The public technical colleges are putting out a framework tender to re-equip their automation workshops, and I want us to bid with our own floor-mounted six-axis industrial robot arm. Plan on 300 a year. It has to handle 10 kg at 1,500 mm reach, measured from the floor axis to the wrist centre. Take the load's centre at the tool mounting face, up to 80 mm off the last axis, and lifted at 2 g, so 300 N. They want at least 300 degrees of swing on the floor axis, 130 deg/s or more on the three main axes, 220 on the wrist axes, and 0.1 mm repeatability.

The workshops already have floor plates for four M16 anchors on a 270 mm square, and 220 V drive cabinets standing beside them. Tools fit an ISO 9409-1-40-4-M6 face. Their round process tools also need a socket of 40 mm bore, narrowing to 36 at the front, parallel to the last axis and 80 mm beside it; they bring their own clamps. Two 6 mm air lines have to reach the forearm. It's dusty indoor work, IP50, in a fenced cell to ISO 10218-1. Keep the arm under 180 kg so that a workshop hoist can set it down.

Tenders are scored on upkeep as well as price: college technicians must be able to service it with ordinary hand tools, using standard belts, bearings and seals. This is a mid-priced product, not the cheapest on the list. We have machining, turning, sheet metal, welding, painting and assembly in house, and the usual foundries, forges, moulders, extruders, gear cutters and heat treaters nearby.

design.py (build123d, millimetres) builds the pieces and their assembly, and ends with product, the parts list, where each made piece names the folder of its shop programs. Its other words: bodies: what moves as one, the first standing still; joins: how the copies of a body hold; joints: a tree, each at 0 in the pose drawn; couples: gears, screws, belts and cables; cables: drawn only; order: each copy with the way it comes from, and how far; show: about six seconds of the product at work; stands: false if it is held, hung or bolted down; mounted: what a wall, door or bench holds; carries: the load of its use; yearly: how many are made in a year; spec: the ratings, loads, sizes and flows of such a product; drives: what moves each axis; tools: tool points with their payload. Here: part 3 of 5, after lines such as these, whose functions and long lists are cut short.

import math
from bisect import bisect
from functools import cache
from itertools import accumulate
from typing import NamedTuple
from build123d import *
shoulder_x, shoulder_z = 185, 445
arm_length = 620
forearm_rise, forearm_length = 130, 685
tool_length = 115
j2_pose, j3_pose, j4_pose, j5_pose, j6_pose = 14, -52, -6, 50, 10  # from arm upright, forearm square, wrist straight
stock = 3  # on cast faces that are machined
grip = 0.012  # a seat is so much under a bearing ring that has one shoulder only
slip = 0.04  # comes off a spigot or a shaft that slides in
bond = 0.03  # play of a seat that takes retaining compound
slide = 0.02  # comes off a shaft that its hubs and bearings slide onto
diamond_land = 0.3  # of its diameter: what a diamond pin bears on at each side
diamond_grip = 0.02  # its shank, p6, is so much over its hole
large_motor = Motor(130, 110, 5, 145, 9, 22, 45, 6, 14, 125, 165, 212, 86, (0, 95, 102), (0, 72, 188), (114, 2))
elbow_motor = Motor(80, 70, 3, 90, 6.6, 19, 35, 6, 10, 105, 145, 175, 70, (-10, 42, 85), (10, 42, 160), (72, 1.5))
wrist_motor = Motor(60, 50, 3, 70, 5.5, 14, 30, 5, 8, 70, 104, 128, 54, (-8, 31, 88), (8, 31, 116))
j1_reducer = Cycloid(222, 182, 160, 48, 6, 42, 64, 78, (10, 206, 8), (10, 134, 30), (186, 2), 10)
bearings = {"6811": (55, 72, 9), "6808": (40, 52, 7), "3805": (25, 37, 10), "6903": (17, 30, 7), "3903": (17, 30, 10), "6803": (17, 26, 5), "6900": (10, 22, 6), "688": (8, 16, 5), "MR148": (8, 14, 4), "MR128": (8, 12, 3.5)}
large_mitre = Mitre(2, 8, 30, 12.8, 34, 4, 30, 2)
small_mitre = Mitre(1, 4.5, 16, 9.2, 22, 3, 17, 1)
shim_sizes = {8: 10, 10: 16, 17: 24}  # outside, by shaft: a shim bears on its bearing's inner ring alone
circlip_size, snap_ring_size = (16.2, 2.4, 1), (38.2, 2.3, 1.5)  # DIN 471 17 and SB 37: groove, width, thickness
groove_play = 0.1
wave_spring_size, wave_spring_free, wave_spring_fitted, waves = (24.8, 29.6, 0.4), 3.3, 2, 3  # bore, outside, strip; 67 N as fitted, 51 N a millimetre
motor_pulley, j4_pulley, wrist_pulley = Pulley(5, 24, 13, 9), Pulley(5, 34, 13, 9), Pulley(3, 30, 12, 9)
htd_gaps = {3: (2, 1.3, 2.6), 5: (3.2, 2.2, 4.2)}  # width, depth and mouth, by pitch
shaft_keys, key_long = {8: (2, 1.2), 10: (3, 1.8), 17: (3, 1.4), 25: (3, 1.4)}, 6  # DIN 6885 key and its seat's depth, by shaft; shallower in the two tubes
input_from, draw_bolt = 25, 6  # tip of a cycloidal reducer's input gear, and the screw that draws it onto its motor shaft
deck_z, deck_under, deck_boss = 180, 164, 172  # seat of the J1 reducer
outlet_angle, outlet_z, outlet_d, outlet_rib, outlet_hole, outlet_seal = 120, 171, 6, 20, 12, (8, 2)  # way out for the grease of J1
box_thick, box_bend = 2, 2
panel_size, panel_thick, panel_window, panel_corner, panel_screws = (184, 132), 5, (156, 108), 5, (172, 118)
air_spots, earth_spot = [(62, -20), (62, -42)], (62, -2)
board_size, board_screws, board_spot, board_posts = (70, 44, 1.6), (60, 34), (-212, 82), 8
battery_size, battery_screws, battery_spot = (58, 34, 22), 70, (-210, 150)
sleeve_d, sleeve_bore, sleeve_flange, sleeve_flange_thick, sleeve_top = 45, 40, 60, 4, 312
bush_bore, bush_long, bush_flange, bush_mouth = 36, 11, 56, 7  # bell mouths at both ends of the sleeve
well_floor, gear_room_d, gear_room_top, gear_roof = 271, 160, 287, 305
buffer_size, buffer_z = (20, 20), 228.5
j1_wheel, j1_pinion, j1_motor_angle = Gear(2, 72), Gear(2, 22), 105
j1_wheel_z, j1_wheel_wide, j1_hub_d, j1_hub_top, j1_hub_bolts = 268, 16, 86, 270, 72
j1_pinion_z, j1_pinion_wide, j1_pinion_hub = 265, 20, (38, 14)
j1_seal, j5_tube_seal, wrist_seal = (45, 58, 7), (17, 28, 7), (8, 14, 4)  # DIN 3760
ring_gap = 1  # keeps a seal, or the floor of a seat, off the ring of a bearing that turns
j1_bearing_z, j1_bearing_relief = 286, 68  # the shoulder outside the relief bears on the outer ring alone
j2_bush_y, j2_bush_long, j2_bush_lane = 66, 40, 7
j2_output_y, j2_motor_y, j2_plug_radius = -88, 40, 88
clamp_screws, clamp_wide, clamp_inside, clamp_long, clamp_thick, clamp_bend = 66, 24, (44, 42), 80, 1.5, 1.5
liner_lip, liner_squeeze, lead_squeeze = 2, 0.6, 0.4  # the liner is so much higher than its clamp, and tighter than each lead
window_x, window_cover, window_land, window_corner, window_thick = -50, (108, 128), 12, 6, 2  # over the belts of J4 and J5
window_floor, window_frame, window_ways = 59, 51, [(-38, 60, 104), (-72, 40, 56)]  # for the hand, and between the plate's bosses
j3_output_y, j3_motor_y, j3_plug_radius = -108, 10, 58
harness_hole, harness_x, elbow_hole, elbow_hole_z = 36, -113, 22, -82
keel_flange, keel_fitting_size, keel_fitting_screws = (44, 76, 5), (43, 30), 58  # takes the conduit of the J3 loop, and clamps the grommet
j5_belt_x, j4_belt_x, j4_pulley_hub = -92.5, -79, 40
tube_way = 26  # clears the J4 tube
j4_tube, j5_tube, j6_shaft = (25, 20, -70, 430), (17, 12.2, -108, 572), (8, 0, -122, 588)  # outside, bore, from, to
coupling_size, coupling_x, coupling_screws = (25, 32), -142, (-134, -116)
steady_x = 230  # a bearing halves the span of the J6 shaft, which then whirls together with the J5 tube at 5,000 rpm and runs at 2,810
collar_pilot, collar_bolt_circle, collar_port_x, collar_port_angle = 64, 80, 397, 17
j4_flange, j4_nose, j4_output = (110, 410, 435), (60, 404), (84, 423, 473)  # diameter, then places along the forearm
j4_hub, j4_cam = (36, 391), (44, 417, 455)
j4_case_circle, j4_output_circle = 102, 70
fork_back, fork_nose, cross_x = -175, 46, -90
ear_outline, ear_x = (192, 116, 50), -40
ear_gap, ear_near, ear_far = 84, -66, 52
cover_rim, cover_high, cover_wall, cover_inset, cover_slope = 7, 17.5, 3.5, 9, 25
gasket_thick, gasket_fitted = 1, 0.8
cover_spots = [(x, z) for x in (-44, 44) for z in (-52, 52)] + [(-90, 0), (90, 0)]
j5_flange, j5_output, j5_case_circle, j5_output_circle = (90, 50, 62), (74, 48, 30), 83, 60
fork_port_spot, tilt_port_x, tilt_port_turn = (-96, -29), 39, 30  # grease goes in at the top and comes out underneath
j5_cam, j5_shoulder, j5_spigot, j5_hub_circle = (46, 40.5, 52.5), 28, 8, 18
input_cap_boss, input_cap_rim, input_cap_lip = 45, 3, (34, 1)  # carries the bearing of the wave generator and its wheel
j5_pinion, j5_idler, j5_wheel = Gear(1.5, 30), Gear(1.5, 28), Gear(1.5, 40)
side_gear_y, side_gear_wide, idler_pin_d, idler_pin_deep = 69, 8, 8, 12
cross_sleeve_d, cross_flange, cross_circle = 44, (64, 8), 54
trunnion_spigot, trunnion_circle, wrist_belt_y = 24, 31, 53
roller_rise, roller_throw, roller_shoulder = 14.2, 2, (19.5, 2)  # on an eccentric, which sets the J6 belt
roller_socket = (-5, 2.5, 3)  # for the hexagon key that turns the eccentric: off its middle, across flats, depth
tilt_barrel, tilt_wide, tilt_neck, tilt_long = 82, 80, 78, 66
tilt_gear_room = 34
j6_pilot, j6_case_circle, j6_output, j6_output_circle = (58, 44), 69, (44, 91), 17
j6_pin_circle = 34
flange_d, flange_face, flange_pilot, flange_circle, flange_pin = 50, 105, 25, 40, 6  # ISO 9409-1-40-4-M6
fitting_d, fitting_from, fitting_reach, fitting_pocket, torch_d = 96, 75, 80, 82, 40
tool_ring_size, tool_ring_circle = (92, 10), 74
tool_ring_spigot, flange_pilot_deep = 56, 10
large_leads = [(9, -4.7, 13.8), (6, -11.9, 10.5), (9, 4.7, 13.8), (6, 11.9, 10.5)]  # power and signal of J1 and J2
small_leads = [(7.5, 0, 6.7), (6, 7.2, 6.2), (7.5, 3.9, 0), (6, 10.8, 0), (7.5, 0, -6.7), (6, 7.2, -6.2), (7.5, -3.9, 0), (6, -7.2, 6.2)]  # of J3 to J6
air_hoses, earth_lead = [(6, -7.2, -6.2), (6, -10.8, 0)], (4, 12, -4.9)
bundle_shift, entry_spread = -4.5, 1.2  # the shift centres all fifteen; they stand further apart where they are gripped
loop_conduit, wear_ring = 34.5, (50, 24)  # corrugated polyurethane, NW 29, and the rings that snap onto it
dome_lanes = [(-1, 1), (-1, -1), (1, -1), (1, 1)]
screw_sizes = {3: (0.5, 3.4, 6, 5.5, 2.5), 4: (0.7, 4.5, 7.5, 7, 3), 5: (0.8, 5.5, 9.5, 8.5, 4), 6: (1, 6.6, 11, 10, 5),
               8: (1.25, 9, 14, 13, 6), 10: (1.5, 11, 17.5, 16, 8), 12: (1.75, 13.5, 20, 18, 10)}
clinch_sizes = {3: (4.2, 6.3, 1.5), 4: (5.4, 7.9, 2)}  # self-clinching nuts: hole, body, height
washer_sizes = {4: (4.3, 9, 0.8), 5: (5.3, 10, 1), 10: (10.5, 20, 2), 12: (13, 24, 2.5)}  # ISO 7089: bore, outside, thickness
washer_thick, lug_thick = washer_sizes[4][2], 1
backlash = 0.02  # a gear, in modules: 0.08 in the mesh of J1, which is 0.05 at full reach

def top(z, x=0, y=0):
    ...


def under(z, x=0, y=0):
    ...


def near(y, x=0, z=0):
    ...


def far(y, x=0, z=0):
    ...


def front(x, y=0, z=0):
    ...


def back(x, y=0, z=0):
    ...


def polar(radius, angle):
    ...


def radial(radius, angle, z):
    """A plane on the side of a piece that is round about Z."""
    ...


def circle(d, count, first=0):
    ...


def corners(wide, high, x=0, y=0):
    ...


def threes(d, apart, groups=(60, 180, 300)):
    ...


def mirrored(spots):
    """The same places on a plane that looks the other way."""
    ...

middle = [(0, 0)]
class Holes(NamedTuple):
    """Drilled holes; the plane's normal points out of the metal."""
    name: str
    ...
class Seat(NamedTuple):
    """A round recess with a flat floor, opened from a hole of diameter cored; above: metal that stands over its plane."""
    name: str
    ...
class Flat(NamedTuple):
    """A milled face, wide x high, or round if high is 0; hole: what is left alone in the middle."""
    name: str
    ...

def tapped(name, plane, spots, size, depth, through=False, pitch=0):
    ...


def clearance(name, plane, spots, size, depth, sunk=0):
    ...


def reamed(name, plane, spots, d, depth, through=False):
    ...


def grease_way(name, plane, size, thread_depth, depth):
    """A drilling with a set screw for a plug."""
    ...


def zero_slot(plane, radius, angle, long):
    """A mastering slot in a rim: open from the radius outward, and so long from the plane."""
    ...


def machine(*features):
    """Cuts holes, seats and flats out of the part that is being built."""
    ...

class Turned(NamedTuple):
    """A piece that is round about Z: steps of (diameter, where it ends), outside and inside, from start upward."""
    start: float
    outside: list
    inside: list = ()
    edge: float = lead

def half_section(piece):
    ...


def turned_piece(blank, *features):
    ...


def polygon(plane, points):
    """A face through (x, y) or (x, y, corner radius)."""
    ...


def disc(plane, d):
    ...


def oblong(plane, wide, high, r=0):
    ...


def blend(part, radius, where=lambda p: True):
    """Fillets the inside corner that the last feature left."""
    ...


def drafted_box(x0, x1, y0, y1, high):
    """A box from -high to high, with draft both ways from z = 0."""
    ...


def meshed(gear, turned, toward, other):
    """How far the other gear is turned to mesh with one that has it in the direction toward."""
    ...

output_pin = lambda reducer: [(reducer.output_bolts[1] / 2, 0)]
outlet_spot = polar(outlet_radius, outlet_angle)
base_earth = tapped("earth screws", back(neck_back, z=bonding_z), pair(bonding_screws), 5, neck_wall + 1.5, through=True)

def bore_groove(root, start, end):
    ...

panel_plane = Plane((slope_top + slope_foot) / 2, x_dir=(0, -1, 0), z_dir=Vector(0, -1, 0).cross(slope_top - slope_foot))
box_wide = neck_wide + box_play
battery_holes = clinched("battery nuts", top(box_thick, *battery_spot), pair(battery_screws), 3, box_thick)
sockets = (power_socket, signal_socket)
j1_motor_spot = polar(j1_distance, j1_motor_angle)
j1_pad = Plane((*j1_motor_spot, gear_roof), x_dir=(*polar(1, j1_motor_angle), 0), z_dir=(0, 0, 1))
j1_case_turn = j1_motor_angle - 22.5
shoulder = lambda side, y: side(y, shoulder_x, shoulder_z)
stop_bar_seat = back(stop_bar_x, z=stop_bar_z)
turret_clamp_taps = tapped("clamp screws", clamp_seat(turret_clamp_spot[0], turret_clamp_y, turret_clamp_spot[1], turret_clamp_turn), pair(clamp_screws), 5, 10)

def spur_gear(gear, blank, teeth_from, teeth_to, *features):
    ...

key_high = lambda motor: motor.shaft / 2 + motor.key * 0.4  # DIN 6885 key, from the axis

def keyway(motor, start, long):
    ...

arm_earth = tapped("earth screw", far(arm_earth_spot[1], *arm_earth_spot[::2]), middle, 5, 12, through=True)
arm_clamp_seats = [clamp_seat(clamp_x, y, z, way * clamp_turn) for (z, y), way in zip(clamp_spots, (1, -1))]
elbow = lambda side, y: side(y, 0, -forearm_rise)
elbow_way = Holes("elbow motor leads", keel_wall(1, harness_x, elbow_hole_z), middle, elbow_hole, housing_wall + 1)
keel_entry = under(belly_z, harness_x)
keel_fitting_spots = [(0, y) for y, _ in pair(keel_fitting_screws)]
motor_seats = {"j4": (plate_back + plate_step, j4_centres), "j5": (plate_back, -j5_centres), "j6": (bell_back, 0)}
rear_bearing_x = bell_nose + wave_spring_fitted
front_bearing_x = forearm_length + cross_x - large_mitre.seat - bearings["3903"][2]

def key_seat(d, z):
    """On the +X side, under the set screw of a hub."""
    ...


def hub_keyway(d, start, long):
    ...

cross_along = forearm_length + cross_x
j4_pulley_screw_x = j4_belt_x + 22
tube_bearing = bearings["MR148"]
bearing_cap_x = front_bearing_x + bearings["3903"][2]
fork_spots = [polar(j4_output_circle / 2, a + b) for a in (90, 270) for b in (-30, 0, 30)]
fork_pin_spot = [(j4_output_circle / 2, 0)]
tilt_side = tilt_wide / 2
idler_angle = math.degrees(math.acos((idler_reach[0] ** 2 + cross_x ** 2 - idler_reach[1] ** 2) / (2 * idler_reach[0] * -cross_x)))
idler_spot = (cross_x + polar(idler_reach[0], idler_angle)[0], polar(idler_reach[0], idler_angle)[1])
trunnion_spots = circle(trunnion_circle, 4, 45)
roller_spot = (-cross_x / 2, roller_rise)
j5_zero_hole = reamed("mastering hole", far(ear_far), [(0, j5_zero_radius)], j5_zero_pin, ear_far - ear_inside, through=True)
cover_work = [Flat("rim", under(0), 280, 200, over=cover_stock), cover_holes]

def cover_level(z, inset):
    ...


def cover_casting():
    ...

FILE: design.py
def make_wrist_cover():
    with BuildPart() as cover:
        add(cover_casting())
        machine(*cover_work)
    return cover.part


gasket_holes = clearance("cover screws", top(gasket_thick), cover_spots, 3, gasket_thick)


def make_cover_gasket():
    with BuildPart() as gasket:
        extrude(cover_level(0, 0.5), gasket_thick)
        extrude(cover_level(0, cover_inset + 2), gasket_thick, mode=Mode.SUBTRACT)
        machine(gasket_holes)
    return gasket.part


# ---------------------------------------------------------------- cross drives: round about Z, which points out from the mitres' apex
cross_bearing, small_bearing = bearings["6900"], bearings["688"]
cross_sleeve = Turned(large_mitre.seat + 1, [(cross_sleeve_d - slip, -ear_near - cross_flange[1]), (cross_flange[0], -ear_near)],
                      [(cross_bearing[1] - grip, large_mitre.seat + cross_bearing[2]), (18.5, -ear_near - cross_bearing[2]), (cross_bearing[1] - grip, -ear_near)], 0.4)
cross_sleeve_holes = clearance("screws", top(-ear_near), circle(cross_circle, 4, 45), 3, cross_flange[1], sunk=3.2)
side_gear_end = side_gear_y + side_gear_wide
j5_pinion_blank = Turned(17, [(cross_bearing[0] - slide, -ear_near), (13.5, side_gear_y), (j5_pinion.tip, side_gear_end)], edge=0.4)
j5_pinion_key = key_seat(cross_bearing[0], large_mitre.screw_at)
j5_idler_blank = Turned(side_gear_y, [(j5_idler.tip, side_gear_end)], [(13, side_gear_y + 1), (small_bearing[1] - grip, side_gear_end)], 0.3)
idler_seat = side_gear_y + 1
idler_pin = Turned(-ear_near - idler_pin_deep, [(idler_pin_d - bond, -ear_near), (10.4, idler_seat), (small_bearing[0], idler_seat + small_bearing[2] - 0.2)], edge=0.3)
idler_pin_tap = tapped("screw", top(idler_pin.outside[-1][1]), middle, 4, 9)
input_bearing, j5_hub_end = bearings["3805"], side_gear_y - 2
input_seat = j5_hub_end - input_bearing[2]
j5_wheel_blank = Turned(j5_hub_end, [(j5_shoulder, side_gear_y), (j5_wheel.tip, side_gear_end)], [(j5_spigot, side_gear_end)], 0.4)
j5_wheel_holes = clearance("hub screws", top(side_gear_end), circle(j5_hub_circle, 4, 45), 3, side_gear_end - j5_hub_end, sunk=3.2)
input_cap_top = j5_hub_end + input_cap_lip[1]
input_cap = Turned(j5_cam[2] + 1, [(input_cap_boss, j5_flange[2]), (j5_flange[0] - slip, j5_flange[2] + input_cap_rim), (j5_output[0], input_cap_top)],
                   [(input_bearing[1] - grip, j5_hub_end), (input_cap_lip[0], input_cap_top)], 0.3)
input_cap_holes = clearance("reducer screws", top(j5_flange[2] + input_cap_rim), circle(j5_case_circle, 8, 22.5), 3, input_cap_rim)
snap_ring_z = input_seat - snap_ring_size[2]
input_cap_groove = (snap_ring_size[0], snap_ring_z, input_seat + groove_play)
wrist_seal_z = ear_far - small_bearing[2] - ring_gap - wrist_seal[2]
trunnion_sleeve = Turned(small_mitre.seat + 0.5, [(trunnion_spigot - slip, tilt_side), (bearings["6808"][0] - slide, ear_far)],
                         [(small_bearing[1] - grip, small_mitre.seat + small_bearing[2]), (13, wrist_seal_z), (wrist_seal[1], ear_far - small_bearing[2]), (small_bearing[1] - grip, ear_far)], 0.4)
trunnion_holes = clearance("screws", top(ear_far), trunnion_spots, 3, ear_far - tilt_side, sunk=3.2)
pulley_screw_z = wrist_belt_y + wrist_pulley.wide / 2
wrist_shaft = Turned(8, [(small_bearing[0] - slide, wrist_belt_y + wrist_pulley.wide - 0.5)], edge=0.4)
wrist_shaft_keys = [key_seat(small_bearing[0], z) for z in (small_mitre.screw_at, pulley_screw_z)]

roller_bearing, roller_seat = bearings["3903"], ear_far + roller_shoulder[1]
roller_end = roller_seat + roller_bearing[2]
eccentric = Turned(ear_far, [(roller_shoulder[0], roller_seat), (roller_bearing[0] - bond, roller_end)], edge=0.4)
eccentric_holes = [clearance("screw", top(roller_end, roller_throw), middle, 4, roller_end - ear_far, sunk=5.5), Holes("socket pilot", top(roller_end, roller_socket[0]), middle, roller_socket[1] + 0.1, roller_socket[2] + 2, through=False)]


def make_cross_sleeve():
    return turned_piece(cross_sleeve, cross_sleeve_holes)


def make_j5_pinion_shaft():
    return spur_gear(j5_pinion, j5_pinion_blank, side_gear_y, side_gear_end, j5_pinion_key)


def make_j5_idler():
    return spur_gear(j5_idler, j5_idler_blank, side_gear_y, side_gear_end)


def make_idler_pin():
    return turned_piece(idler_pin, idler_pin_tap)


def make_j5_wheel():
    return spur_gear(j5_wheel, j5_wheel_blank, side_gear_y, side_gear_end, j5_wheel_holes)


def make_j5_input_cap():
    with BuildPart() as carrier:
        add(turned_piece(input_cap, input_cap_holes))
        bore_groove(*input_cap_groove)
    return carrier.part


def make_trunnion_sleeve():
    return turned_piece(trunnion_sleeve, trunnion_holes)


def make_wrist_shaft():
    return turned_piece(wrist_shaft, *wrist_shaft_keys)


def make_belt_eccentric():
    x, across, deep = roller_socket
    with BuildPart() as piece:
        add(turned_piece(eccentric, *eccentric_holes))
        extrude(hexagon(top(roller_end - deep, x), across), deep + 0.3, mode=Mode.SUBTRACT)  # broached
    return piece.part


# ---------------------------------------------------------------- tilting body, X along axis 6
tilt_pin = reamed("J5 dowel", near(-j5_output[2]), [(0, j5_output_circle / 2)], 4, 7)
tilt_ports = [grease_way("grease port", plane, 6, 9, tilt_barrel / 2 - tilt_gear_room / 2 + 1) for plane in (Plane(Rot(tilt_port_turn, 0, 0) * Pos(tilt_port_x, 0, tilt_neck / 2)), under(-tilt_barrel / 2))]
tilt_work = [
    Flat("near face", near(-tilt_side), 150, over=4),
    Seat("J5 output room", near(-tilt_side), j5_output[0] + 1, tilt_side - j5_output[2], fit=False),
    Seat("J5 output pilot", near(-j5_output[2]), j5_output[1], 3),
    tapped("J5 output screws", near(-j5_output[2]), circle(j5_output_circle, 8, 22.5), 4, 10),
    tilt_pin,
    Flat("far face", far(tilt_side), 150, over=4),
    Seat("trunnion seat", far(tilt_side), trunnion_spigot, tilt_side - 8, trunnion_spigot - 6),
    tapped("trunnion screws", far(tilt_side), trunnion_spots, 3, 9),
    Flat("neck face", front(tilt_long), 150, over=4),
    Seat("gear room", front(tilt_long), tilt_gear_room, tilt_long + 14, tilt_gear_room - 2 * stock, fit=False),
    Seat("J6 reducer seat", front(tilt_long), j6_pilot[0], tilt_long - j6_pilot[1] + 0.5, tilt_gear_room),
    tapped("J6 case screws", front(tilt_long), circle(j6_case_circle, 6), 4, 12),
    j5_zero_hole._replace(plane=far(tilt_side), depth=7, through=False),
    zero_slot(front(tilt_long), tilt_neck / 2 - 3, -90, 8),
]


@cache
def tilt_casting():
    with BuildPart() as body:
        extrude(disc(near(0), tilt_barrel), tilt_wide, both=True)
        extrude(disc(front(0), tilt_neck), 2 * tilt_long)
        blend(body, 3)
        add(drafted_box(-tilt_barrel, tilt_long + 2, -tilt_side - 2, tilt_side + 2, tilt_barrel / 2 + 1), mode=Mode.INTERSECT)
    return body.part


def make_tilting_body():
    with BuildPart() as body:
        add(tilt_casting())
        machine(*tilt_work, *tilt_ports)
    return body.part


# ---------------------------------------------------------------- tool flange and fitting: Z along axis 6, the fitting's arm toward +Y
tool_spots, pin_spot = circle(flange_circle, 4, 45), [(0, flange_circle / 2)]
pilot_floor = flange_face - flange_pilot_deep
tool_flange = Turned(j6_output[1] - 2, [(flange_d, flange_face)])
tool_flange_holes = clearance("output screws", top(pilot_floor), circle(j6_output_circle, 6), 4, pilot_floor - j6_output[1])
j6_pin = reamed("output dowel", under(j6_output[1]), [(j6_pin_circle / 2, 0)], 5, 7)
tool_pin = Holes("tool pin", top(flange_face), pin_spot, flange_pin, 8, through=False, reamed=True)
tool_flange_work = [
    Seat("output seat", under(tool_flange.start), j6_output[0], j6_output[1] - tool_flange.start),
    Seat("tool pilot", top(flange_face), flange_pilot, flange_face - pilot_floor),
    tool_flange_holes,
    j6_pin,
    zero_slot(under(tool_flange.start), flange_d / 2 - 1.5, 90, 6),
    tapped("tool screws", top(flange_face), tool_spots, 6, flange_face - tool_flange.start, through=True),
    tool_pin,
]


def make_tool_flange():
    return turned_piece(tool_flange, *tool_flange_work)


fitting_holes = clearance("flange screws", top(tool_length), tool_spots, 6, tool_length - flange_face, sunk=5)
tool_ring_spots = circle(tool_ring_circle, 6)
fitting_work = [
    fitting_holes,
    Seat("torch way", top(tool_length, 0, fitting_reach), torch_d, tool_length - fitting_from + 0.5, fit=False),
    Seat("ring seat", top(tool_length, 0, fitting_reach), tool_ring_spigot, 3, torch_d),
    tapped("ring screws", top(tool_length, 0, fitting_reach), tool_ring_spots, 5, 11),
    Seat("wrist room", under(fitting_from), fitting_pocket, flange_face - 3 - fitting_from, fit=False),
    Seat("flange seat", under(flange_face - 3), flange_d + slip, 3),
    Holes("flange pin", under(flange_face, *pin_spot[0]), middle, flange_pin, 6, through=False, reamed=True),
]


def fitting_outline(z):
    with BuildSketch(top(z, 0, fitting_reach / 2), mode=Mode.PRIVATE) as outline:
        SlotCenterToCenter(fitting_reach, fitting_d, rotation=90)
    return outline.sketch.face()


def make_tool_fitting():
    with BuildPart() as fitting:
        extrude(fitting_outline(fitting_from), tool_length - fitting_from)
        machine(*fitting_work)
    return fitting.part


tool_ring = Turned(-2.5, [(tool_ring_spigot - slip, 0), (tool_ring_size[0], tool_ring_size[1])], [(torch_d - 4, tool_ring_size[1])])
tool_ring_holes = clearance("screws", top(tool_ring_size[1]), tool_ring_spots, 5, tool_ring_size[1], sunk=2.5)


def make_tool_ring():
    return turned_piece(tool_ring, tool_ring_holes)


# ================================================================ bought parts
def threads(*patterns):
    """The tapped holes of a bought unit."""
    return [{"male": False, "d": h.thread, "pitch": h.pitch, "from": list(h.plane.from_local_coords((x, y, 0))), "to": list(h.plane.from_local_coords((x, y, -h.thread_depth)))}
            for h in patterns for x, y in h.spots]


def stud(d, pitch, long):
    return [{"male": True, "d": d, "pitch": pitch, "from": [0, 0, 0], "to": [0, 0, -long]}]


def hexagon(plane, across):
    return polygon(plane, circle(across / math.cos(math.radians(30)), 6))


@cache
def make_cap_screw(size, long):  # ISO 4762
    *_, head, key = screw_sizes[size]
    with BuildPart() as screw:
        revolve(half_section(Turned(-long, [(size, 0), (head, size)], edge=size / 12)), Axis.Z)
        extrude(hexagon(top(size * 0.45), key), size, mode=Mode.SUBTRACT)
    return screw.part


@cache
def make_button_screw(size, long):  # ISO 7380
    head, high, r, key = 1.9 * size, 0.55 * size, size / 2, {3: 2, 4: 2.5, 5: 3, 6: 4, 8: 5}[size]
    with BuildPart() as screw:
        with BuildSketch(Plane.XZ):
            with BuildLine():
                Polyline((0.4 * size, high), (0, high), (0, -long), (0.8 * r, -long), (r, 0.2 * r - long), (r, 0), (head / 2, 0), (head / 2, 0.15 * high))
                RadiusArc((head / 2, 0.15 * high), (0.4 * size, high), -size)
            make_face()
        revolve(axis=Axis.Z)
        extrude(hexagon(top(high * 0.35), key), size, mode=Mode.SUBTRACT)
    return screw.part


@cache
def make_set_screw(size, long):  # ISO 4026
    with BuildPart() as screw:
        revolve(polygon(Plane.XZ, [(0, 0), (size / 2, 0), (size / 2, 0.12 * size - long), (0.38 * size, -long), (0, -long)]), Axis.Z)
        extrude(hexagon(top(-0.45 * size), size / 2), size, mode=Mode.SUBTRACT)
    return screw.part


@cache
def make_round(*blank):
    return turned_piece(Turned(*blank))


@cache
def make_flat_ring(bore, outside, thick):
    return turned_piece(Turned(0, [(outside, thick)], [(bore, thick)], 0))


def make_washer(size=4):  # ISO 7089
    return make_flat_ring(*washer_sizes[size])


def make_shim_pack(m, bore):
    return make_flat_ring(bore, shim_sizes[bore], m.shim)


@cache
def make_key(size):  # DIN 6885 A
    with BuildPart() as key:
        with BuildSketch():
            SlotOverall(key_long, size)
        extrude(amount=size)
    return key.part


@cache
def make_diamond_pin(d, long):
    """A round shank, and a head that bears on two lands across X and is relieved along it."""
    land = diamond_land * d / 2
    flank = [(land, math.sqrt((d / 2) ** 2 - land ** 2)), (0.42 * d, 0)]
    with BuildPart() as pin:
        revolve(half_section(Turned(0, [(d + diamond_grip, long / 2), (d - slide, long)], edge=d / 10)), Axis.Z)
        for side in (1, -1):
            relief = [*flank, (land, -flank[0][1]), (land, -d), (d, -d), (d, d), (land, d)]
            extrude(polygon(top(long / 2), [(side * x, y) for x, y in relief]), long / 2, mode=Mode.SUBTRACT)
    return pin.part


@cache
def make_buffer():
    with BuildPart() as buffer:
        revolve(half_section(Turned(-10, [(6, 0), buffer_size])), Axis.Z)
        fillet(buffer.edges().group_by(Axis.Z)[-1], 1)
    return buffer.part


@cache
def make_sleeve_bush():
    thick = bush_mouth - 1
    with BuildPart() as bush:
        revolve(polygon(Plane.XZ, [(bush_bore / 2, -bush_long, 1), (sleeve_bore / 2, -bush_long), (sleeve_bore / 2, 0), (bush_flange / 2, 0), (bush_flange / 2, thick, 2), (bush_bore / 2, thick, bush_mouth)]), Axis.Z)
    return bush.part


@cache
def make_clinch_nut(size):
    hole, body, high = clinch_sizes[size]
    return turned_piece(Turned(-0.9, [(hole, 0), (body, high)], [(size, high)], 0))


def make_lock_nut():  # ISO 7040, M5
    with BuildPart() as nut:
        extrude(hexagon(top(0), 8), 4.7)
        extrude(disc(top(0), 7.2), 6.2)
        extrude(disc(top(0), 5), 6.2, mode=Mode.SUBTRACT)
    return nut.part


lug_end = (17, 0, 2.8)


@cache
def make_earth_lug():  # DIN 46234, M5
    with BuildPart() as lug:
        with BuildSketch():
            Circle(5)
            Rectangle(lug_end[0] - 6, 4.5, align=(Align.MIN, Align.CENTER))
            Circle(2.65, mode=Mode.SUBTRACT)
        extrude(amount=lug_thick)
        extrude(disc(back(*lug_end), 5.5), 8)
    return lug.part


@cache
def make_grease_plug():  # DIN 908, M10 x 1
    with BuildPart() as plug:
        revolve(half_section(Turned(-8, [(10, 0), (14, 3)])), Axis.Z)
        extrude(hexagon(top(-2), 5), 6, mode=Mode.SUBTRACT)
    return plug.part


@cache
def make_o_ring(bore, cord):
    with BuildPart() as ring:
        Torus((bore + cord) / 2, cord / 2)
    return ring.part


def seal_groove(seal, z, way):
    """A face groove that squeezes its O-ring by a fifth."""
    bore, cord = seal
    revolve(oblong(near(0, (bore + cord) / 2, z + way * 0.39 * cord), 1.35 * cord, 0.78 * cord), Axis.Z, mode=Mode.SUBTRACT)


@cache
def make_bearing_ring(name, outer):
    bore, outside, wide = bearings[name]
    race, track = bore + 0.32 * (outside - bore), bore + 0.18 * (outside - bore)
    with BuildPart() as ring:
        if outer:  # with its seals, and a band for the balls, which run in the inner ring's groove
            rim = outside - 0.3 * (outside - bore)
            half = [(track / 2 + 0.05, wide / 3 + 0.05), (race / 2 + 0.05, wide / 3 + 0.05), (race / 2 + 0.05, 0.3), (rim / 2, 0.3), (rim / 2, 0), (outside / 2, 0)]
            revolve(polygon(Plane.XZ, half + [(r, wide - z) for r, z in half[::-1]]), Axis.Z)
        else:
            revolve(half_section(Turned(0, [(race, wide)], [(bore, wide)], 0.2)), Axis.Z)
            revolve(oblong(Plane.XZ.shift_origin((race / 2, 0, wide / 2)), race - track, wide / 3), Axis.Z, mode=Mode.SUBTRACT)
    return ring.part


# ---------------------------------------------------------------- servo motors: the flange face at z = 0, the shaft up, the sockets toward -Y
def motor_block(motor, wide, start, end, notched=True):
    cut = motor.frame * 0.1
    bolt = motor.bolt_circle / 2 * math.sqrt(0.5) - 0.8 * motor.bolt_hole - 0.5
    a, b = wide / 2, bolt if notched else wide / 2 - cut
    quarter = [(a, b - 0.3 * cut), (a - 0.3 * cut, b), (b, b), (b, a - 0.3 * cut), (b - 0.3 * cut, a)] if notched else [(a, b), (b, a)]
    outline = [p for turn in (lambda x, y: (x, y), lambda x, y: (-y, x), lambda x, y: (-x, -y), lambda x, y: (y, -x)) for p in (turn(*q) for q in quarter)]
    extrude(polygon(top(-end), outline), end - start)


def motor_socket(motor, socket):
    x, out, behind = socket
    if motor is large_motor:
        extrude(oblong(near(-30, x, -behind), 46, 44, 3), out - 30 - 9)
        extrude(disc(near(-30, x, -behind), 32), out - 30)
    else:
        extrude(oblong(near(-20, x, -behind), 14, 16, 2), out - 20)


rotor_core = lambda motor: round(motor.frame * 0.5)
shaft_tap = lambda motor: tapped("draw bolt", top(motor.shaft_long), middle, draw_bolt, 21)


@cache
def make_motor_stator(motor):
    with BuildPart() as stator:
        motor_block(motor, motor.frame, 0, motor.flange, notched=False)
        motor_block(motor, motor.frame, motor.flange, motor.stator)
        revolve(half_section(Turned(0, [(motor.spigot, motor.spigot_high)])), Axis.Z)
        if motor.power_socket[2] < motor.stator:
            motor_socket(motor, motor.power_socket)
        extrude(disc(top(-motor.stator), motor.shaft + 3.1), motor.stator + motor.spigot_high, mode=Mode.SUBTRACT)
        extrude(disc(top(10 - motor.stator), rotor_core(motor) + 1), motor.stator - motor.flange - 14, mode=Mode.SUBTRACT)
        machine(Holes("screws", under(-motor.flange), circle(motor.bolt_circle, 4, 45), motor.bolt_hole, motor.flange))
        if motor.seal:
            seal_groove(motor.seal, 0, -1)
    return stator.part


@cache
def make_motor_rotor(motor):
    with BuildPart() as rotor:
        revolve(half_section(Turned(6 - motor.encoder, [(motor.cap * 0.55, 8 - motor.encoder), (9, 8 - motor.brake), (motor.frame * 0.55, 12 - motor.brake), (motor.shaft + 3, 10.1 - motor.stator),
                                                        (rotor_core(motor), -motor.flange - 4.1), (motor.shaft + 3, motor.spigot_high), (motor.shaft, motor.shaft_long)])), Axis.Z)
        extrude(oblong(top(motor.spigot_high + 5, key_high(motor) / 2), key_high(motor), motor.key), motor.shaft_long - motor.spigot_high - 7)
        if motor is not wrist_motor:
            machine(shaft_tap(motor))
    return rotor.part


@cache
def make_motor_brake(motor):
    with BuildPart() as brake:
        motor_block(motor, motor.frame, motor.stator, motor.brake)
        if motor.power_socket[2] > motor.stator:
            motor_socket(motor, motor.power_socket)
        extrude(disc(top(-motor.brake), motor.shaft + 4), motor.brake - motor.stator, mode=Mode.SUBTRACT)
        extrude(disc(top(7.7 - motor.brake), motor.frame * 0.55 + 2), 4.6, mode=Mode.SUBTRACT)
    return brake.part

@cache
def make_motor_encoder(motor):
    with BuildPart() as encoder:
        extrude(oblong(top(-motor.encoder), motor.cap, motor.cap, 4) if motor is large_motor else disc(top(-motor.encoder), motor.cap - 6), motor.encoder - motor.brake)
        chamfer(encoder.edges().group_by(Axis.Z)[0], 3)
        motor_socket(motor, motor.signal_socket)
        extrude(disc(top(4 - motor.encoder), motor.cap * 0.55 + 4), motor.encoder - motor.brake - 4, mode=Mode.SUBTRACT)
    return encoder.part


plug_rise, plug_tail, plug_seam, plug_flutes = 61, 46, (37, 4), 12


def elbow_body(d, rise, bend, tail, seam=None):
    with BuildLine(Plane.XZ) as path:
        FilletPolyline((0, 0), (0, rise), (tail, rise), radius=bend)
    sweep(disc(Plane.XY, d), path.wire())
    if seam:  # the rib along which the two halves of a split shell meet
        sweep(oblong(Plane.XY, *seam), path.wire())


@cache
def make_elbow_plug():  # MIL-C-5015 angle plug, size 20: on z = 0, its tail toward +X
    with BuildPart() as plug:
        elbow_body(34, plug_rise, 22, plug_tail - 10, plug_seam)
        revolve(half_section(Turned(0, [(38, 18), (35, 23), (39, 29)], edge=1)), Axis.Z)
        extrude([disc(top(3, *spot), 5) for spot in circle(41, plug_flutes, 15)], 12, mode=Mode.SUBTRACT)  # the coupling nut's grip
        extrude(disc(front(23, 0, plug_rise), 41), 9)
        extrude(disc(front(32, 0, plug_rise), 30), plug_tail - 32)
        extrude(oblong(front(plug_tail - 11, 0, plug_rise), 42, 13, 3), 9)
    return plug.part


small_plug = (14, 11, 14)  # wide, high, tail


@cache
def make_small_plug():
    wide, high, tail = small_plug
    with BuildPart() as plug:
        extrude(oblong(top(0), 16, wide, 2), high)
        extrude(disc(front(6, 0, high / 2), high - 1), tail - 6)
    return plug.part


# ---------------------------------------------------------------- cycloidal reducers: the output face at z = 0, the motor above
carrier_taps = lambda r: tapped("output", under(0), threes(*r.output_bolts[1:]), r.output_bolts[0], 22)
carrier_pin = lambda r: reamed("dowel", under(0), output_pin(r), r.dowel, 14)
main_bearing = lambda r, play: Turned(0, [(r.carrier + play, r.case_from + 6 - play / 2), (r.carrier + 5 + play, r.length - 8 + play / 2), (r.carrier - 6 + play, r.length)], edge=0.3)


@cache
def make_cycloid_case(r):
    size, bolts, count = r.case_bolts
    with BuildPart() as case:
        revolve(half_section(Turned(r.case_from, [(bolts - screw_sizes[size][3] - 1, r.flange_from), (r.flange, r.flange_to), (r.pilot, r.length)])), Axis.Z)
        revolve(half_section(main_bearing(r, 0.1)._replace(edge=0)), Axis.Z, mode=Mode.SUBTRACT)
        machine(clearance("case screws", under(r.flange_from), circle(bolts, count), size, r.flange_to - r.flange_from))
        seal_groove(r.seal, r.flange_to, -1)
    return case.part


@cache
def make_cycloid_carrier(r):
    with BuildPart() as carrier:
        bore = [(r.hollow, 44.9), (63, r.length)] if r is j1_reducer else [(0, input_from - 3), (r.hollow, r.length)]
        revolve(half_section(main_bearing(r, 0)._replace(inside=bore)), Axis.Z)
        machine(carrier_taps(r), carrier_pin(r))
        if r is j1_reducer:
            machine(Holes("grease way", top(r.length), [outlet_spot], outlet_d, r.length))
    return carrier.part


draw_bolt_hole = clearance("draw bolt", under(input_from), middle, draw_bolt, 60, sunk=6.5)


@cache
def make_input_gear(r, motor, motor_face):
    """It is drawn against the end of the motor's shaft, and stays 2 off the motor's spigot."""
    socket, end = motor_face - motor.shaft_long, motor_face - motor.spigot_high - 2
    with BuildPart() as gear:
        revolve(half_section(Turned(input_from, [(r.hollow - 0.1, socket - 6), (motor.shaft + 16, end)], [(0, socket), (motor.shaft, end)])), Axis.Z)
        keyway(motor, socket, end - socket)
        machine(draw_bolt_hole)
    return gear.part


j1_hub_taps = tapped("wheel screws", top(j1_hub_top - deck_z), circle(j1_hub_bolts, 6), 5, 11, through=True)


def make_centre_gear():
    with BuildPart() as gear:
        revolve(half_section(Turned(45, [(62.9, j1_reducer.length + 1), (j1_hub_d, j1_hub_top - deck_z)], [(j1_reducer.hollow, j1_hub_top - deck_z)])), Axis.Z)
        machine(j1_hub_taps)
    return gear.part


# ---------------------------------------------------------------- strain-wave reducers, in their link's lengths along Z
j4_output_taps = tapped("fork screws", top(j4_output[2]), fork_spots, 5, 16)
j4_hub_tap = tapped("set screw", radial(j4_hub[0] / 2, 0, collar_port_x), middle, 5, 6, through=True)


def make_j4_case():
    return turned_piece(Turned(j4_nose[1], [(j4_nose[0], j4_flange[1]), (j4_flange[0], j4_flange[2])], [(j4_hub[0] + 0.1, j4_cam[1]), (j4_cam[0] + 0.1, j4_output[1]), (j4_output[0] + 0.1, j4_flange[2])]),
                        clearance("screws", top(j4_flange[2]), circle(j4_case_circle, 12), 4, j4_flange[2] - j4_flange[1]))


def make_j4_output():
    return turned_piece(Turned(j4_output[1] + 0.1, [(j4_output[0], j4_output[2])], [(j4_cam[0] + 0.1, j4_cam[2]), (tube_way, j4_output[2])]), j4_output_taps,
                        reamed("dowel", top(j4_output[2]), fork_pin_spot, 5, 9))


def make_j4_generator():
    with BuildPart() as generator:
        add(turned_piece(Turned(j4_hub[1], [(j4_hub[0], j4_cam[1] + 0.1), (j4_cam[0], j4_cam[2] - 0.1)], [(j4_tube[0], j4_tube[3] + 1), (21, j4_cam[2] - 0.1)]), j4_hub_tap))
        hub_keyway(j4_tube[0], j4_hub[1], j4_cam[1] - j4_hub[1])
    return generator.part


j5_case_holes = clearance("screws", top(j5_flange[2]), input_cap_holes.spots, 3, j5_flange[2] - j5_flange[1])
j5_output_holes = clearance("screws", top(j5_flange[2]), circle(j5_output_circle, 8, 22.5), 4, j5_flange[2] - j5_output[2], sunk=5)
j5_hub_taps = tapped("wheel screws", top(j5_hub_end), j5_wheel_holes.spots, 3, 7)


def make_j5_case():
    return turned_piece(Turned(j5_flange[1], [(j5_flange[0], j5_flange[2])], [(j5_output[0] + 0.1, 53), (j5_output[0] + 2.1, 59), (j5_output[0] + 0.1, j5_flange[2])], 0.3), j5_case_holes)


def make_j5_output():
    end = j5_flange[2] - 0.5
    return turned_piece(Turned(j5_output[2] - 2.5, [(j5_output[1], j5_output[2]), (j5_output[0], 53.05), (j5_output[0] + 2, 58.95), (j5_output[0], end)],
                              [(0, j5_output[2] + 5), (j5_cam[0] - 2, j5_cam[1] - 1), (j5_cam[0] + 0.1, end)], 0.3), j5_output_holes,
                        tilt_pin._replace(plane=under(j5_output[2]), spots=mirrored(tilt_pin.spots)))


def make_j5_generator():
    return turned_piece(Turned(j5_cam[1], [(j5_cam[0], j5_cam[2]), (j5_shoulder, input_seat), (input_bearing[0] - slide, j5_hub_end), (j5_spigot, j5_hub_end + 5)], edge=0.3), j5_hub_taps)


j6_case_holes = clearance("screws", top(tilt_long + 10), circle(j6_case_circle, 6, 30), 4, 10)
j6_output_taps = tapped("flange screws", top(j6_output[1]), tool_flange_holes.spots, 4, 8)


def make_j6_case():
    return turned_piece(Turned(small_mitre.seat + 1, [(30, j6_pilot[1]), (j6_pilot[0], tilt_long), (tilt_neck, tilt_long + 10), (60, j6_output[1] - 4)],
                              [(10.1, 50), (40.1, 70), (50.1, 82), (j6_output[0] + 0.1, j6_output[1] - 4)]), j6_case_holes)


def make_j6_output():
    return turned_piece(Turned(70.05, [(50, 81.95), (j6_output[0], j6_output[1])], edge=0.3), j6_output_taps, j6_pin._replace(plane=top(j6_output[1])))


def make_j6_generator():
    return turned_piece(Turned(8, [(small_bearing[0], small_mitre.seat), (10, 50.05), (40, 69.95)], edge=0.3), wrist_shaft_keys[0])


# ---------------------------------------------------------------- mitre gears (apex at the origin, hub up), pulleys and belts
mitre_tap = lambda m, bore: tapped("set screw", radial(m.hub / 2, 0, m.screw_at), middle, m.screw, (m.hub - bore) / 2 + 0.5, through=True)


@cache
def make_mitre_gear(m, bore, nose):
    cone = m.module * m.teeth / math.sqrt(2)
    toe, root = 1 - m.face / cone, -1.25 * m.module
    on_cone = lambda up, k=1: (k * (cone + up) / math.sqrt(2), k * (cone - up) / math.sqrt(2))  # radius and height, up from the pitch cone
    roll = lambda r: math.tan(a := math.acos(min(1, cone * math.cos(math.radians(20)) / r))) - a

    def gap(k, turn):
        half = lambda up: math.degrees(((math.pi / 2 + 2 * backlash) * m.module / 2 / cone - roll(cone) + roll(cone + up)) * math.sqrt(2))
        ups = [root, -0.5 * m.module, 0.3 * m.module, 1.15 * m.module]
        return Wire.make_polygon([(*polar(on_cone(up, k)[0], turn + side * half(up)), on_cone(up, k)[1]) for side in (1, -1) for up in ups[::side]])

    heel, front_face = on_cone(root - m.module), on_cone(root - 0.5 * m.module, toe)
    with BuildPart() as gear:
        revolve(polygon(Plane.XZ, [(bore / 2, front_face[1]), front_face, on_cone(m.module, toe), on_cone(m.module), heel, (m.hub / 2, heel[1]), (m.hub / 2, m.mounting - 1),
                                   (nose / 2, m.mounting - 1), (nose / 2, m.mounting), (bore / 2, m.mounting)]), Axis.Z)
        add([Solid.make_loft([gap(k, (n + 0.5) * 360 / m.teeth) for k in (toe - 0.03, 1.03)], ruled=True) for n in range(m.teeth)], mode=Mode.SUBTRACT)
        hub_keyway(bore, 0, m.mounting)
        machine(mitre_tap(m, bore))
    return gear.part


def tooth_gaps(pulley, start, long):
    """Cuts the gaps of an HTD pulley: round at the root, and flared to the tips."""
    (wide, deep, mouth), r = htd_gaps[pulley.pitch], pulley.radius
    with BuildSketch(mode=Mode.PRIVATE) as gap:
        with BuildLine():
            root = ThreePointArc((r - deep + wide / 2, wide / 2), (r - deep, 0), (r - deep + wide / 2, -wide / 2))
            Polyline(root @ 1, (r, -mouth / 2), (r, mouth / 2), root @ 0)
        make_face()
    with BuildSketch(top(start)) as gaps:
        with PolarLocations(0, pulley.teeth, 180 / pulley.teeth):
            add(gap.sketch)
    extrude(gaps.sketch, long, dir=(0, 0, 1), mode=Mode.SUBTRACT)


j4_pulley_end = j4_pulley_screw_x + 9
j4_pulley_screw = tapped("set screw", radial(j4_pulley_hub / 2, 0, j4_pulley_screw_x), middle, 5, 8, through=True)


def make_j4_pulley():
    with BuildPart() as pulley:
        revolve(half_section(Turned(j4_belt_x, [(2 * j4_pulley.radius, j4_belt_x + j4_pulley.wide), (j4_pulley_hub, j4_pulley_end)],
                                    [(bearings["6803"][1] - grip, j4_belt_x + bearings["6803"][2]), (23, j4_tube[2]), (j4_tube[0], j4_pulley_end)], 0.4)), Axis.Z)
        tooth_gaps(j4_pulley, j4_belt_x, j4_pulley.wide)
        hub_keyway(j4_tube[0], j4_tube[2], j4_pulley_end - j4_tube[2])
        machine(j4_pulley_screw)
    return pulley.part


def pulley_tap(p, bore, hub):
    outside = 14 if hub else p.radius
    return tapped("set screw", radial(outside, 0, -hub / 2 if hub else p.wide / 2), middle, 3 if p is wrist_pulley else 4, outside - bore / 2 + 0.5, through=True)


@cache
def make_pulley(p, bore, hub, nose=0, nose_long=0):
    """A flanged HTD pulley from z = 0 up; a hub or a nose stands under it."""
    flange = 2 * p.radius + 4
    below = [(28, 0)] if hub else [(nose, 0)]
    with BuildPart() as pulley:
        revolve(half_section(Turned(-hub - nose_long, [*below, (flange, 1), (2 * p.radius, p.wide - 1), (flange, p.wide)], [(bore, p.wide)], 0)), Axis.Z)
        tooth_gaps(p, 1, p.wide - 2)
        if hub:
            keyway(wrist_motor, -hub, hub + p.wide)
        else:
            hub_keyway(bore, -nose_long, nose_long + p.wide)
        machine(pulley_tap(p, bore, hub))
    return pulley.part


@cache
def make_belt(first, second, apart):
    """A toothed belt by its back: round the first pulley at the origin and the second on +X."""
    with BuildPart() as belt:
        for grow, mode in ((1.7, Mode.ADD), (0.02, Mode.SUBTRACT)):
            a, b = first.radius + grow, second.radius + grow
            lean = math.degrees(math.acos((a - b) / apart))
            with BuildSketch(top((first.wide - first.belt) / 2)):
                with BuildLine():
                    left = ThreePointArc(polar(a, lean), (-a, 0), polar(a, -lean))
                    right = ThreePointArc(*(Vector(apart, 0) + Vector(polar(b, turn)) for turn in (-lean, 0, lean)))
                    Line(left @ 1, right @ 0)
                    Line(right @ 1, left @ 0)
                make_face()
            extrude(amount=first.belt, dir=(0, 0, 1), mode=mode)
    return belt.part


def make_j6_belt():
    """Round the two wrist pulleys, with one run pressed in by the roller."""
    apart, centre, thick = Vector(-cross_x, 0), Vector(roller_spot), 1.3
    reach = wrist_pulley.radius + thick + roller_bearing[1] / 2 + 0.02
    dip = math.degrees(math.asin(reach / centre.length) - math.atan2(centre.Y, centre.X))
    with BuildPart() as belt:
        for grow, mode in ((thick, Mode.ADD), (0.02, Mode.SUBTRACT)):
            r = wrist_pulley.radius + grow
            with BuildSketch(top((wrist_pulley.wide - wrist_pulley.belt) / 2)):
                with BuildLine():
                    arcs = [ThreePointArc(*(at + Vector(polar(size, turn)) for turn in turns)) for at, size, turns in (
                        (Vector(), r, (-90, 180, 90 - dip)), (centre, reach - r, (270 - dip, 270, 270 + dip)), (apart, r, (90 + dip, 0, -90)))]
                    for before, after in zip(arcs, arcs[1:] + arcs[:1]):
                        Line(before @ 1, after @ 0)
                make_face()
            extrude(amount=wrist_pulley.belt, dir=(0, 0, 1), mode=mode)
    return belt.part


coupling_taps = [tapped("set screw", radial(coupling_size[0] / 2, 0, z), middle, 4, deep, through=True) for z, deep in zip(coupling_screws, (6, 9))]


def make_coupling():
    end = coupling_x + coupling_size[1]
    with BuildPart() as coupling:
        revolve(half_section(Turned(coupling_x, [(coupling_size[0], -128), (coupling_size[0] - 3, -122), (coupling_size[0], end)], [(wrist_motor.shaft, -124.5), (j6_shaft[0], end)])), Axis.Z)
        keyway(wrist_motor, coupling_x, 17.5)
        hub_keyway(j6_shaft[0], j6_shaft[2], end - j6_shaft[2])
        machine(*coupling_taps)
    return coupling.part


@cache
def make_circlip(size, way):
    """way: 1 on a shaft, -1 in a bore."""
    groove, wide, thick = size
    with BuildPart() as clip:
        revolve(oblong(near(0, (groove + way * wide) / 2, thick / 2), wide, thick), Axis.Z, 330)
    return clip.part


def make_wave_spring():
    """One open turn, pressed to its fitted height."""
    bore, outside, thick = wave_spring_size
    height = lambda angle: wave_spring_fitted / 2 + (wave_spring_fitted - thick) / 2 * math.sin(math.radians(waves * angle))
    with BuildPart() as spring:
        loft([oblong(near(0, (bore + outside) / 4, height(angle)), (outside - bore) / 2, thick).rotate(Axis.Z, angle) for angle in range(0, 351, 10)])
    return spring.part


@cache
def make_lip_seal(bore, outside, wide):  # DIN 3760, its open side at z = 0
    r, high = bore / 2, (outside - bore) / 2
    section = [(1, 0), (1, 1), (0.1, 1), (0.12, 0.5), (-0.03, 0.3), (0.15, 0.1), (0.35, 0.1), (0.35, 0.8), (0.75, 0.8), (0.75, 0)]
    with BuildPart() as seal:
        revolve(polygon(Plane.XZ, [(r + out * high, along * wide) for out, along in section]), Axis.Z)
    return seal.part


# ---------------------------------------------------------------- fittings and electrics
socket_holes = lambda socket: clearance("screws", top(4), corners(*socket.screws), 4, 4)


def make_socket(socket):
    long, wide, high = socket.size
    with BuildPart() as housing:
        extrude(oblong(top(0), long, wide, 4), 4)
        extrude(oblong(top(4), long - 20, wide, 4), high - 4)
        extrude(oblong(top(-18), socket.cutout[0] - 2, socket.cutout[1] - 2, 2), 18)
        extrude(oblong(top(14), long - 28, wide - 8, 2), high, mode=Mode.SUBTRACT)
        with BuildSketch(top(14)):
            for x, pitch, columns, rows, d in socket.pins:
                with Locations((x, 0)), GridLocations(pitch, 24 / (rows - 1), columns, rows):
                    Circle(d / 2)
        extrude(amount=9)
        machine(socket_holes(socket))
    return housing.part


@cache
def make_air_coupling():
    with BuildPart() as coupling:
        revolve(half_section(Turned(-14, [(12, 0), (14, 13), (11, 15), (13, 17)], [(6.1, -5), (4, 4), (6.1, 17)], 0.4)), Axis.Z)
        extrude(hexagon(top(0), 16), 5)
        extrude(disc(top(0), 4), 5, mode=Mode.SUBTRACT)
    return coupling.part


def make_conduit_socket():
    with BuildPart() as socket:
        revolve(half_section(Turned(-11, [(32, 0), (44, 12), (49, 46)], [(26, 14), (43, 46)], 0.8)), Axis.Z)
        extrude(disc(top(0), 28), 2)  # membrane
        extrude(Face(hexagon(top(0), 46).outer_wire(), [disc(top(0), 40).outer_wire()]), 8, dir=(0, 0, 1))
    return socket.part


conduit_rise = 39


def make_conduit_elbow():
    with BuildPart() as fitting:
        elbow_body(42, conduit_rise, 23, 30)
        revolve(half_section(Turned(-11, [(32, 0), (46, 7)])), Axis.Z)
        extrude(disc(front(24, 0, conduit_rise), 51), 20)
        extrude(disc(front(26, 0, conduit_rise), 39), 20, mode=Mode.SUBTRACT)
        with BuildSketch(front(44, 0, conduit_rise)):  # slots between the claws that hold the conduit
            with PolarLocations(22.5, 8):
                Rectangle(9, 3)
        extrude(amount=-8, mode=Mode.SUBTRACT)
        with BuildPart(mode=Mode.SUBTRACT):
            elbow_body(26, conduit_rise, 23, 30)
            extrude(disc(top(-11), 26), 9)  # up to the membrane
    return fitting.part


def make_cable_entry(hole, wall, leads, shift=0):
    """It snaps into a round hole, and grips each lead in a hole of its own."""
    with BuildPart() as entry:
        revolve(half_section(Turned(-2, [(hole + 5, 0), (hole, wall), (hole + 3, wall + 2)])), Axis.Z)
        for d, a, b in leads:
            extrude(disc(top(-2, a * entry_spread, (b + shift) * entry_spread), d - lead_squeeze), wall + 4, mode=Mode.SUBTRACT)
    return entry.part


keel_fitting_holes = clearance("screws", top(keel_flange[2]), keel_fitting_spots, 4, keel_flange[2])


def make_keel_fitting():
    d, long = keel_fitting_size
    with BuildPart() as fitting:
        extrude(oblong(Plane.XY, *keel_flange[:2], 12), keel_flange[2])
        extrude(disc(Plane.XY, d), long)
        revolve(polygon(Plane.XZ, [(0, 0), (harness_hole / 2 + 2.7, 0), (harness_hole / 2 + 2.7, 2), (loop_conduit / 2, 2), (loop_conduit / 2, long - 8), (d / 2 - 2, long), (0, long)]), Axis.Z, mode=Mode.SUBTRACT)
        machine(keel_fitting_holes)
    return fitting.part


def make_dome_bush():
    with BuildPart() as bush:
        revolve(half_section(Turned(0, [(harness_hole + 1, j2_bush_long)], edge=2)), Axis.Z)
        for (d, *_), (a, b) in zip(large_leads, dome_lanes):
            extrude(disc(top(0, a * j2_bush_lane, -b * j2_bush_lane), d - lead_squeeze), j2_bush_long, mode=Mode.SUBTRACT)
    return bush.part


@cache
def make_clamp_liner():
    """A rubber block which the clamp squeezes as it is screwed down: its -Y half grips the conduit, the other has a slit hole for each lead."""
    wide, high, half = clamp_inside[0], clamp_inside[1] + liner_squeeze, clamp_wide / 2 + 0.2
    with BuildPart() as liner:
        extrude(polygon(Plane.XZ, [(-wide / 2, 0), (wide / 2, 0), (wide / 2, high, clamp_bend), (-wide / 2, high, clamp_bend)]), half, both=True)
        for y in (-half, half + liner_lip):
            extrude(oblong(near(y, z=(high + liner_lip) / 2), wide + 2 * liner_lip, high + liner_lip, 2), liner_lip)
        extrude(disc(near(0, z=clamp_inside[1] / 2), loop_conduit - lead_squeeze), half + liner_lip, mode=Mode.SUBTRACT)
        for d, a, b in (*small_leads, *air_hoses, earth_lead, (earth_lead[0], -earth_lead[1], earth_lead[2])):
            extrude(disc(far(0, a * entry_spread, clamp_inside[1] / 2 + b * entry_spread), d - lead_squeeze), half + liner_lip, mode=Mode.SUBTRACT)
    return liner.part


def make_battery_holder():
    long, wide, deep = battery_size
    with BuildPart() as holder:
        extrude(oblong(top(0), battery_screws + 10, wide + 4, 3), 3)
        extrude(oblong(top(-deep), long, wide, 2), deep)
        extrude(oblong(top(3), long - 6, wide - 6, 3), 2)
        machine(clearance("screws", top(3), battery_holes.spots, 3, 3))
    return holder.part


post_taps_m3 = tapped("screws", top(board_posts), middle, 3, board_posts, through=True)


@cache
def make_board_post():
    with BuildPart() as post:
        extrude(hexagon(top(0), 5.5), board_posts)
        machine(post_taps_m3)
    return post.part


# ================================================================ places
arm_at = Pos(shoulder_x, 0, shoulder_z) * Rot(0, -j2_pose, 0)
forearm_at = arm_at * Pos(0, 0, arm_length) * Rot(0, -j3_pose, 0) * Pos(0, 0, forearm_rise)
fork_at = forearm_at * Pos(forearm_length, 0, 0) * Rot(j4_pose, 0, 0)
tilt_at = fork_at * Rot(0, j5_pose, 0)
spin = lambda angle: Rot(0, 0, angle)
up = lambda z: Pos(0, 0, z)
flip = Rot(180, 0, 0)

line_at = forearm_at * front(0).location  # Z along axis 4
output_at = line_at * spin(j4_pose)
tool_at = tilt_at * front(0).location
flange_at = tool_at * spin(-j6_pose)
j1_reducer_at = up(deck_z)
j1_case_at = j1_reducer_at * spin(j1_case_turn)
j2_reducer_at = shoulder(far, j2_output_y).location
j2_carrier_at = arm_at * far(j2_output_y).location
j3_reducer_at = forearm_at * elbow(far, j3_output_y).location
j3_carrier_at = arm_at * far(j3_output_y, z=arm_length).location
j1_pinion_turn = meshed(j1_wheel, 0, j1_motor_angle, j1_pinion)
j1_pinion_at = Pos(*j1_motor_spot, j1_pinion_z) * spin(j1_pinion_turn)
j1_motor_at = j1_pad.location * flip
j1_rotor_at = Pos(*j1_motor_spot, gear_roof) * spin(j1_pinion_turn) * flip
j2_motor_at = shoulder(near, j2_motor_y).location
j3_motor_at = forearm_at * elbow(near, j3_motor_y).location * spin(-90)
wrist_motor_at = [forearm_at * front(x, y).location for x, y in motor_seats.values()]
wrist_rotor_at = [place * spin(-90) for place in wrist_motor_at]
motor_pulley_at = [forearm_at * front(x, motor_seats[axis][1]).location * spin(-90) for axis, x in (("j4", j4_belt_x), ("j5", j5_belt_x))]

j4_shaft_at = line_at * spin(180 - collar_port_angle)  # set screw under the port
j5_shaft_at = output_at * spin(180)
j6_shaft_at = line_at * spin(-90)  # set screw over the harness hole
tooth = 360 / large_mitre.teeth
j5_mitre_at = j5_shaft_at * up(cross_along) * flip
j6_mitre_at = j6_shaft_at * up(cross_along) * flip
near_cross_at = fork_at * near(0, cross_x).location
near_wrist_at = fork_at * near(0).location
far_cross_at = fork_at * far(0, cross_x).location
far_wrist_at = tilt_at * far(0).location
j5_pinion_turn = 180 + tooth / 2
j5_idler_turn = meshed(j5_pinion, j5_pinion_turn, idler_angle, j5_idler)
j5_wheel_turn = meshed(j5_idler, j5_idler_turn, math.degrees(math.atan2(-idler_spot[1], -idler_spot[0])), j5_wheel)
j5_pinion_at = near_cross_at * spin(j5_pinion_turn)
idler_at = fork_at * near(0, *idler_spot).location
j5_wheel_at = near_wrist_at * spin(j5_wheel_turn)
j6_cross_at = far_cross_at * spin(180 + tooth / 2 - j4_pose)
j6_wrist_at = far_wrist_at * spin(tooth / 2)
roller_at = far_cross_at * Pos(*roller_spot)

panel_at = panel_plane.location
socket_at = [panel_at * Pos(*socket.spot, panel_thick) for socket in sockets]
near_side_at = near(-box_wide / 2).location
far_side_at = near(box_wide / 2 + box_thick).location
battery_at = far_side_at * under(0, *battery_spot).location
board_at = far_side_at * top(box_thick + board_posts, *board_spot).location
clamp_at = [arm_at * arm_clamp_seats[0].location * spin(180), arm_at * arm_clamp_seats[1].location, turret_clamp_taps.plane.location]
keel_fitting_at = forearm_at * keel_entry.location
stop_bar_at = stop_bar_seat.location
bearing_cap_at = output_at * up(bearing_cap_x)
small_mitre_at = [j6_mitre_at, j6_cross_at, j6_wrist_at, tool_at]
lug_at = [*(base_earth.plane.location * Pos(x, y) * spin(turn) for (x, y), turn in zip(base_earth.spots, (0, 180))), arm_at * arm_earth.plane.location * spin(90),
          panel_at * Pos(*earth_spot) * flip * spin(180)]
lock_washer_at = [place * up(lug_thick + washer_sizes[5][2]) for place in lug_at[:3]]
window_at = forearm_at * Pos(window_x, 0, window_floor)
elbow_way_at = forearm_at * elbow_way.plane.location * flip
input_gear_at = [j2_reducer_at, j3_reducer_at * spin(90)]
cover_at = [fork_at * side(y, ear_x).location for side, y in ((near, ear_near), (far, ear_far))]


def socket_place(motor_at, socket, turn):
    x, out, behind = socket
    return motor_at * near(-out, x, -behind).location * spin(turn)


large_plug_at = [socket_place(place, socket, turn) for place, turn in ((j1_motor_at, 0), (j2_motor_at, 180)) for socket in (large_motor.power_socket, large_motor.signal_socket)]
small_plug_at = [socket_place(j3_motor_at, socket, 180) for socket in (elbow_motor.power_socket, elbow_motor.signal_socket)]
small_plug_at += [socket_place(place, socket, 90) for place in wrist_motor_at for socket in (wrist_motor.power_socket, wrist_motor.signal_socket)]
bearing_at = {
    "6811": [up(j1_bearing_z)],
    "6903": [line_at * up(rear_bearing_x)],
    "3903": [roller_at * up(roller_seat), line_at * up(front_bearing_x)],
    "3805": [near_wrist_at * up(input_seat)],
    "6803": [line_at * up(j4_belt_x)],
    "MR148": [line_at * up(j5_tube[2]), line_at * up(j5_tube[3] - tube_bearing[2])],
    "MR128": [line_at * up(steady_x - bearings["MR128"][2] / 2)],
    "6900": [near_cross_at * up(large_mitre.seat), near_cross_at * up(-ear_near - cross_bearing[2])],
    "688": [*(place * up(z) for place in (far_cross_at, far_wrist_at) for z in (small_mitre.seat, ear_far - small_bearing[2])), idler_at * up(idler_seat)],
    "6808": [far_wrist_at * up(ear_far - bearings["6808"][2])],
}


def heads(holes, place=Location(), over=0):
    """Where the screws of a pattern bear."""
    return [place * holes.plane.location * Pos(x, y, over - holes.sunk) for x, y in holes.spots]


def clocking(holes, place, deep):
    """Where diamond pins stand, each relieved toward the middle of its pattern."""
    return [at * spin(math.degrees(math.atan2(y, x))) for at, (x, y) in zip(heads(holes, place, -deep), holes.spots)]


def grub(place, tap, tip, long):
    """Where a set screw sits when its tip is tip from the axis."""
    return place * tap.plane.location * up(tip + long - math.hypot(tap.plane.origin.X, tap.plane.origin.Y))


flange_holes = lambda motor: clearance("screws", under(-motor.flange), circle(motor.bolt_circle, 4, 45), 5, motor.flange)
case_holes = lambda r: clearance("screws", under(r.flange_from), circle(*r.case_bolts[1:]), 5, 0)
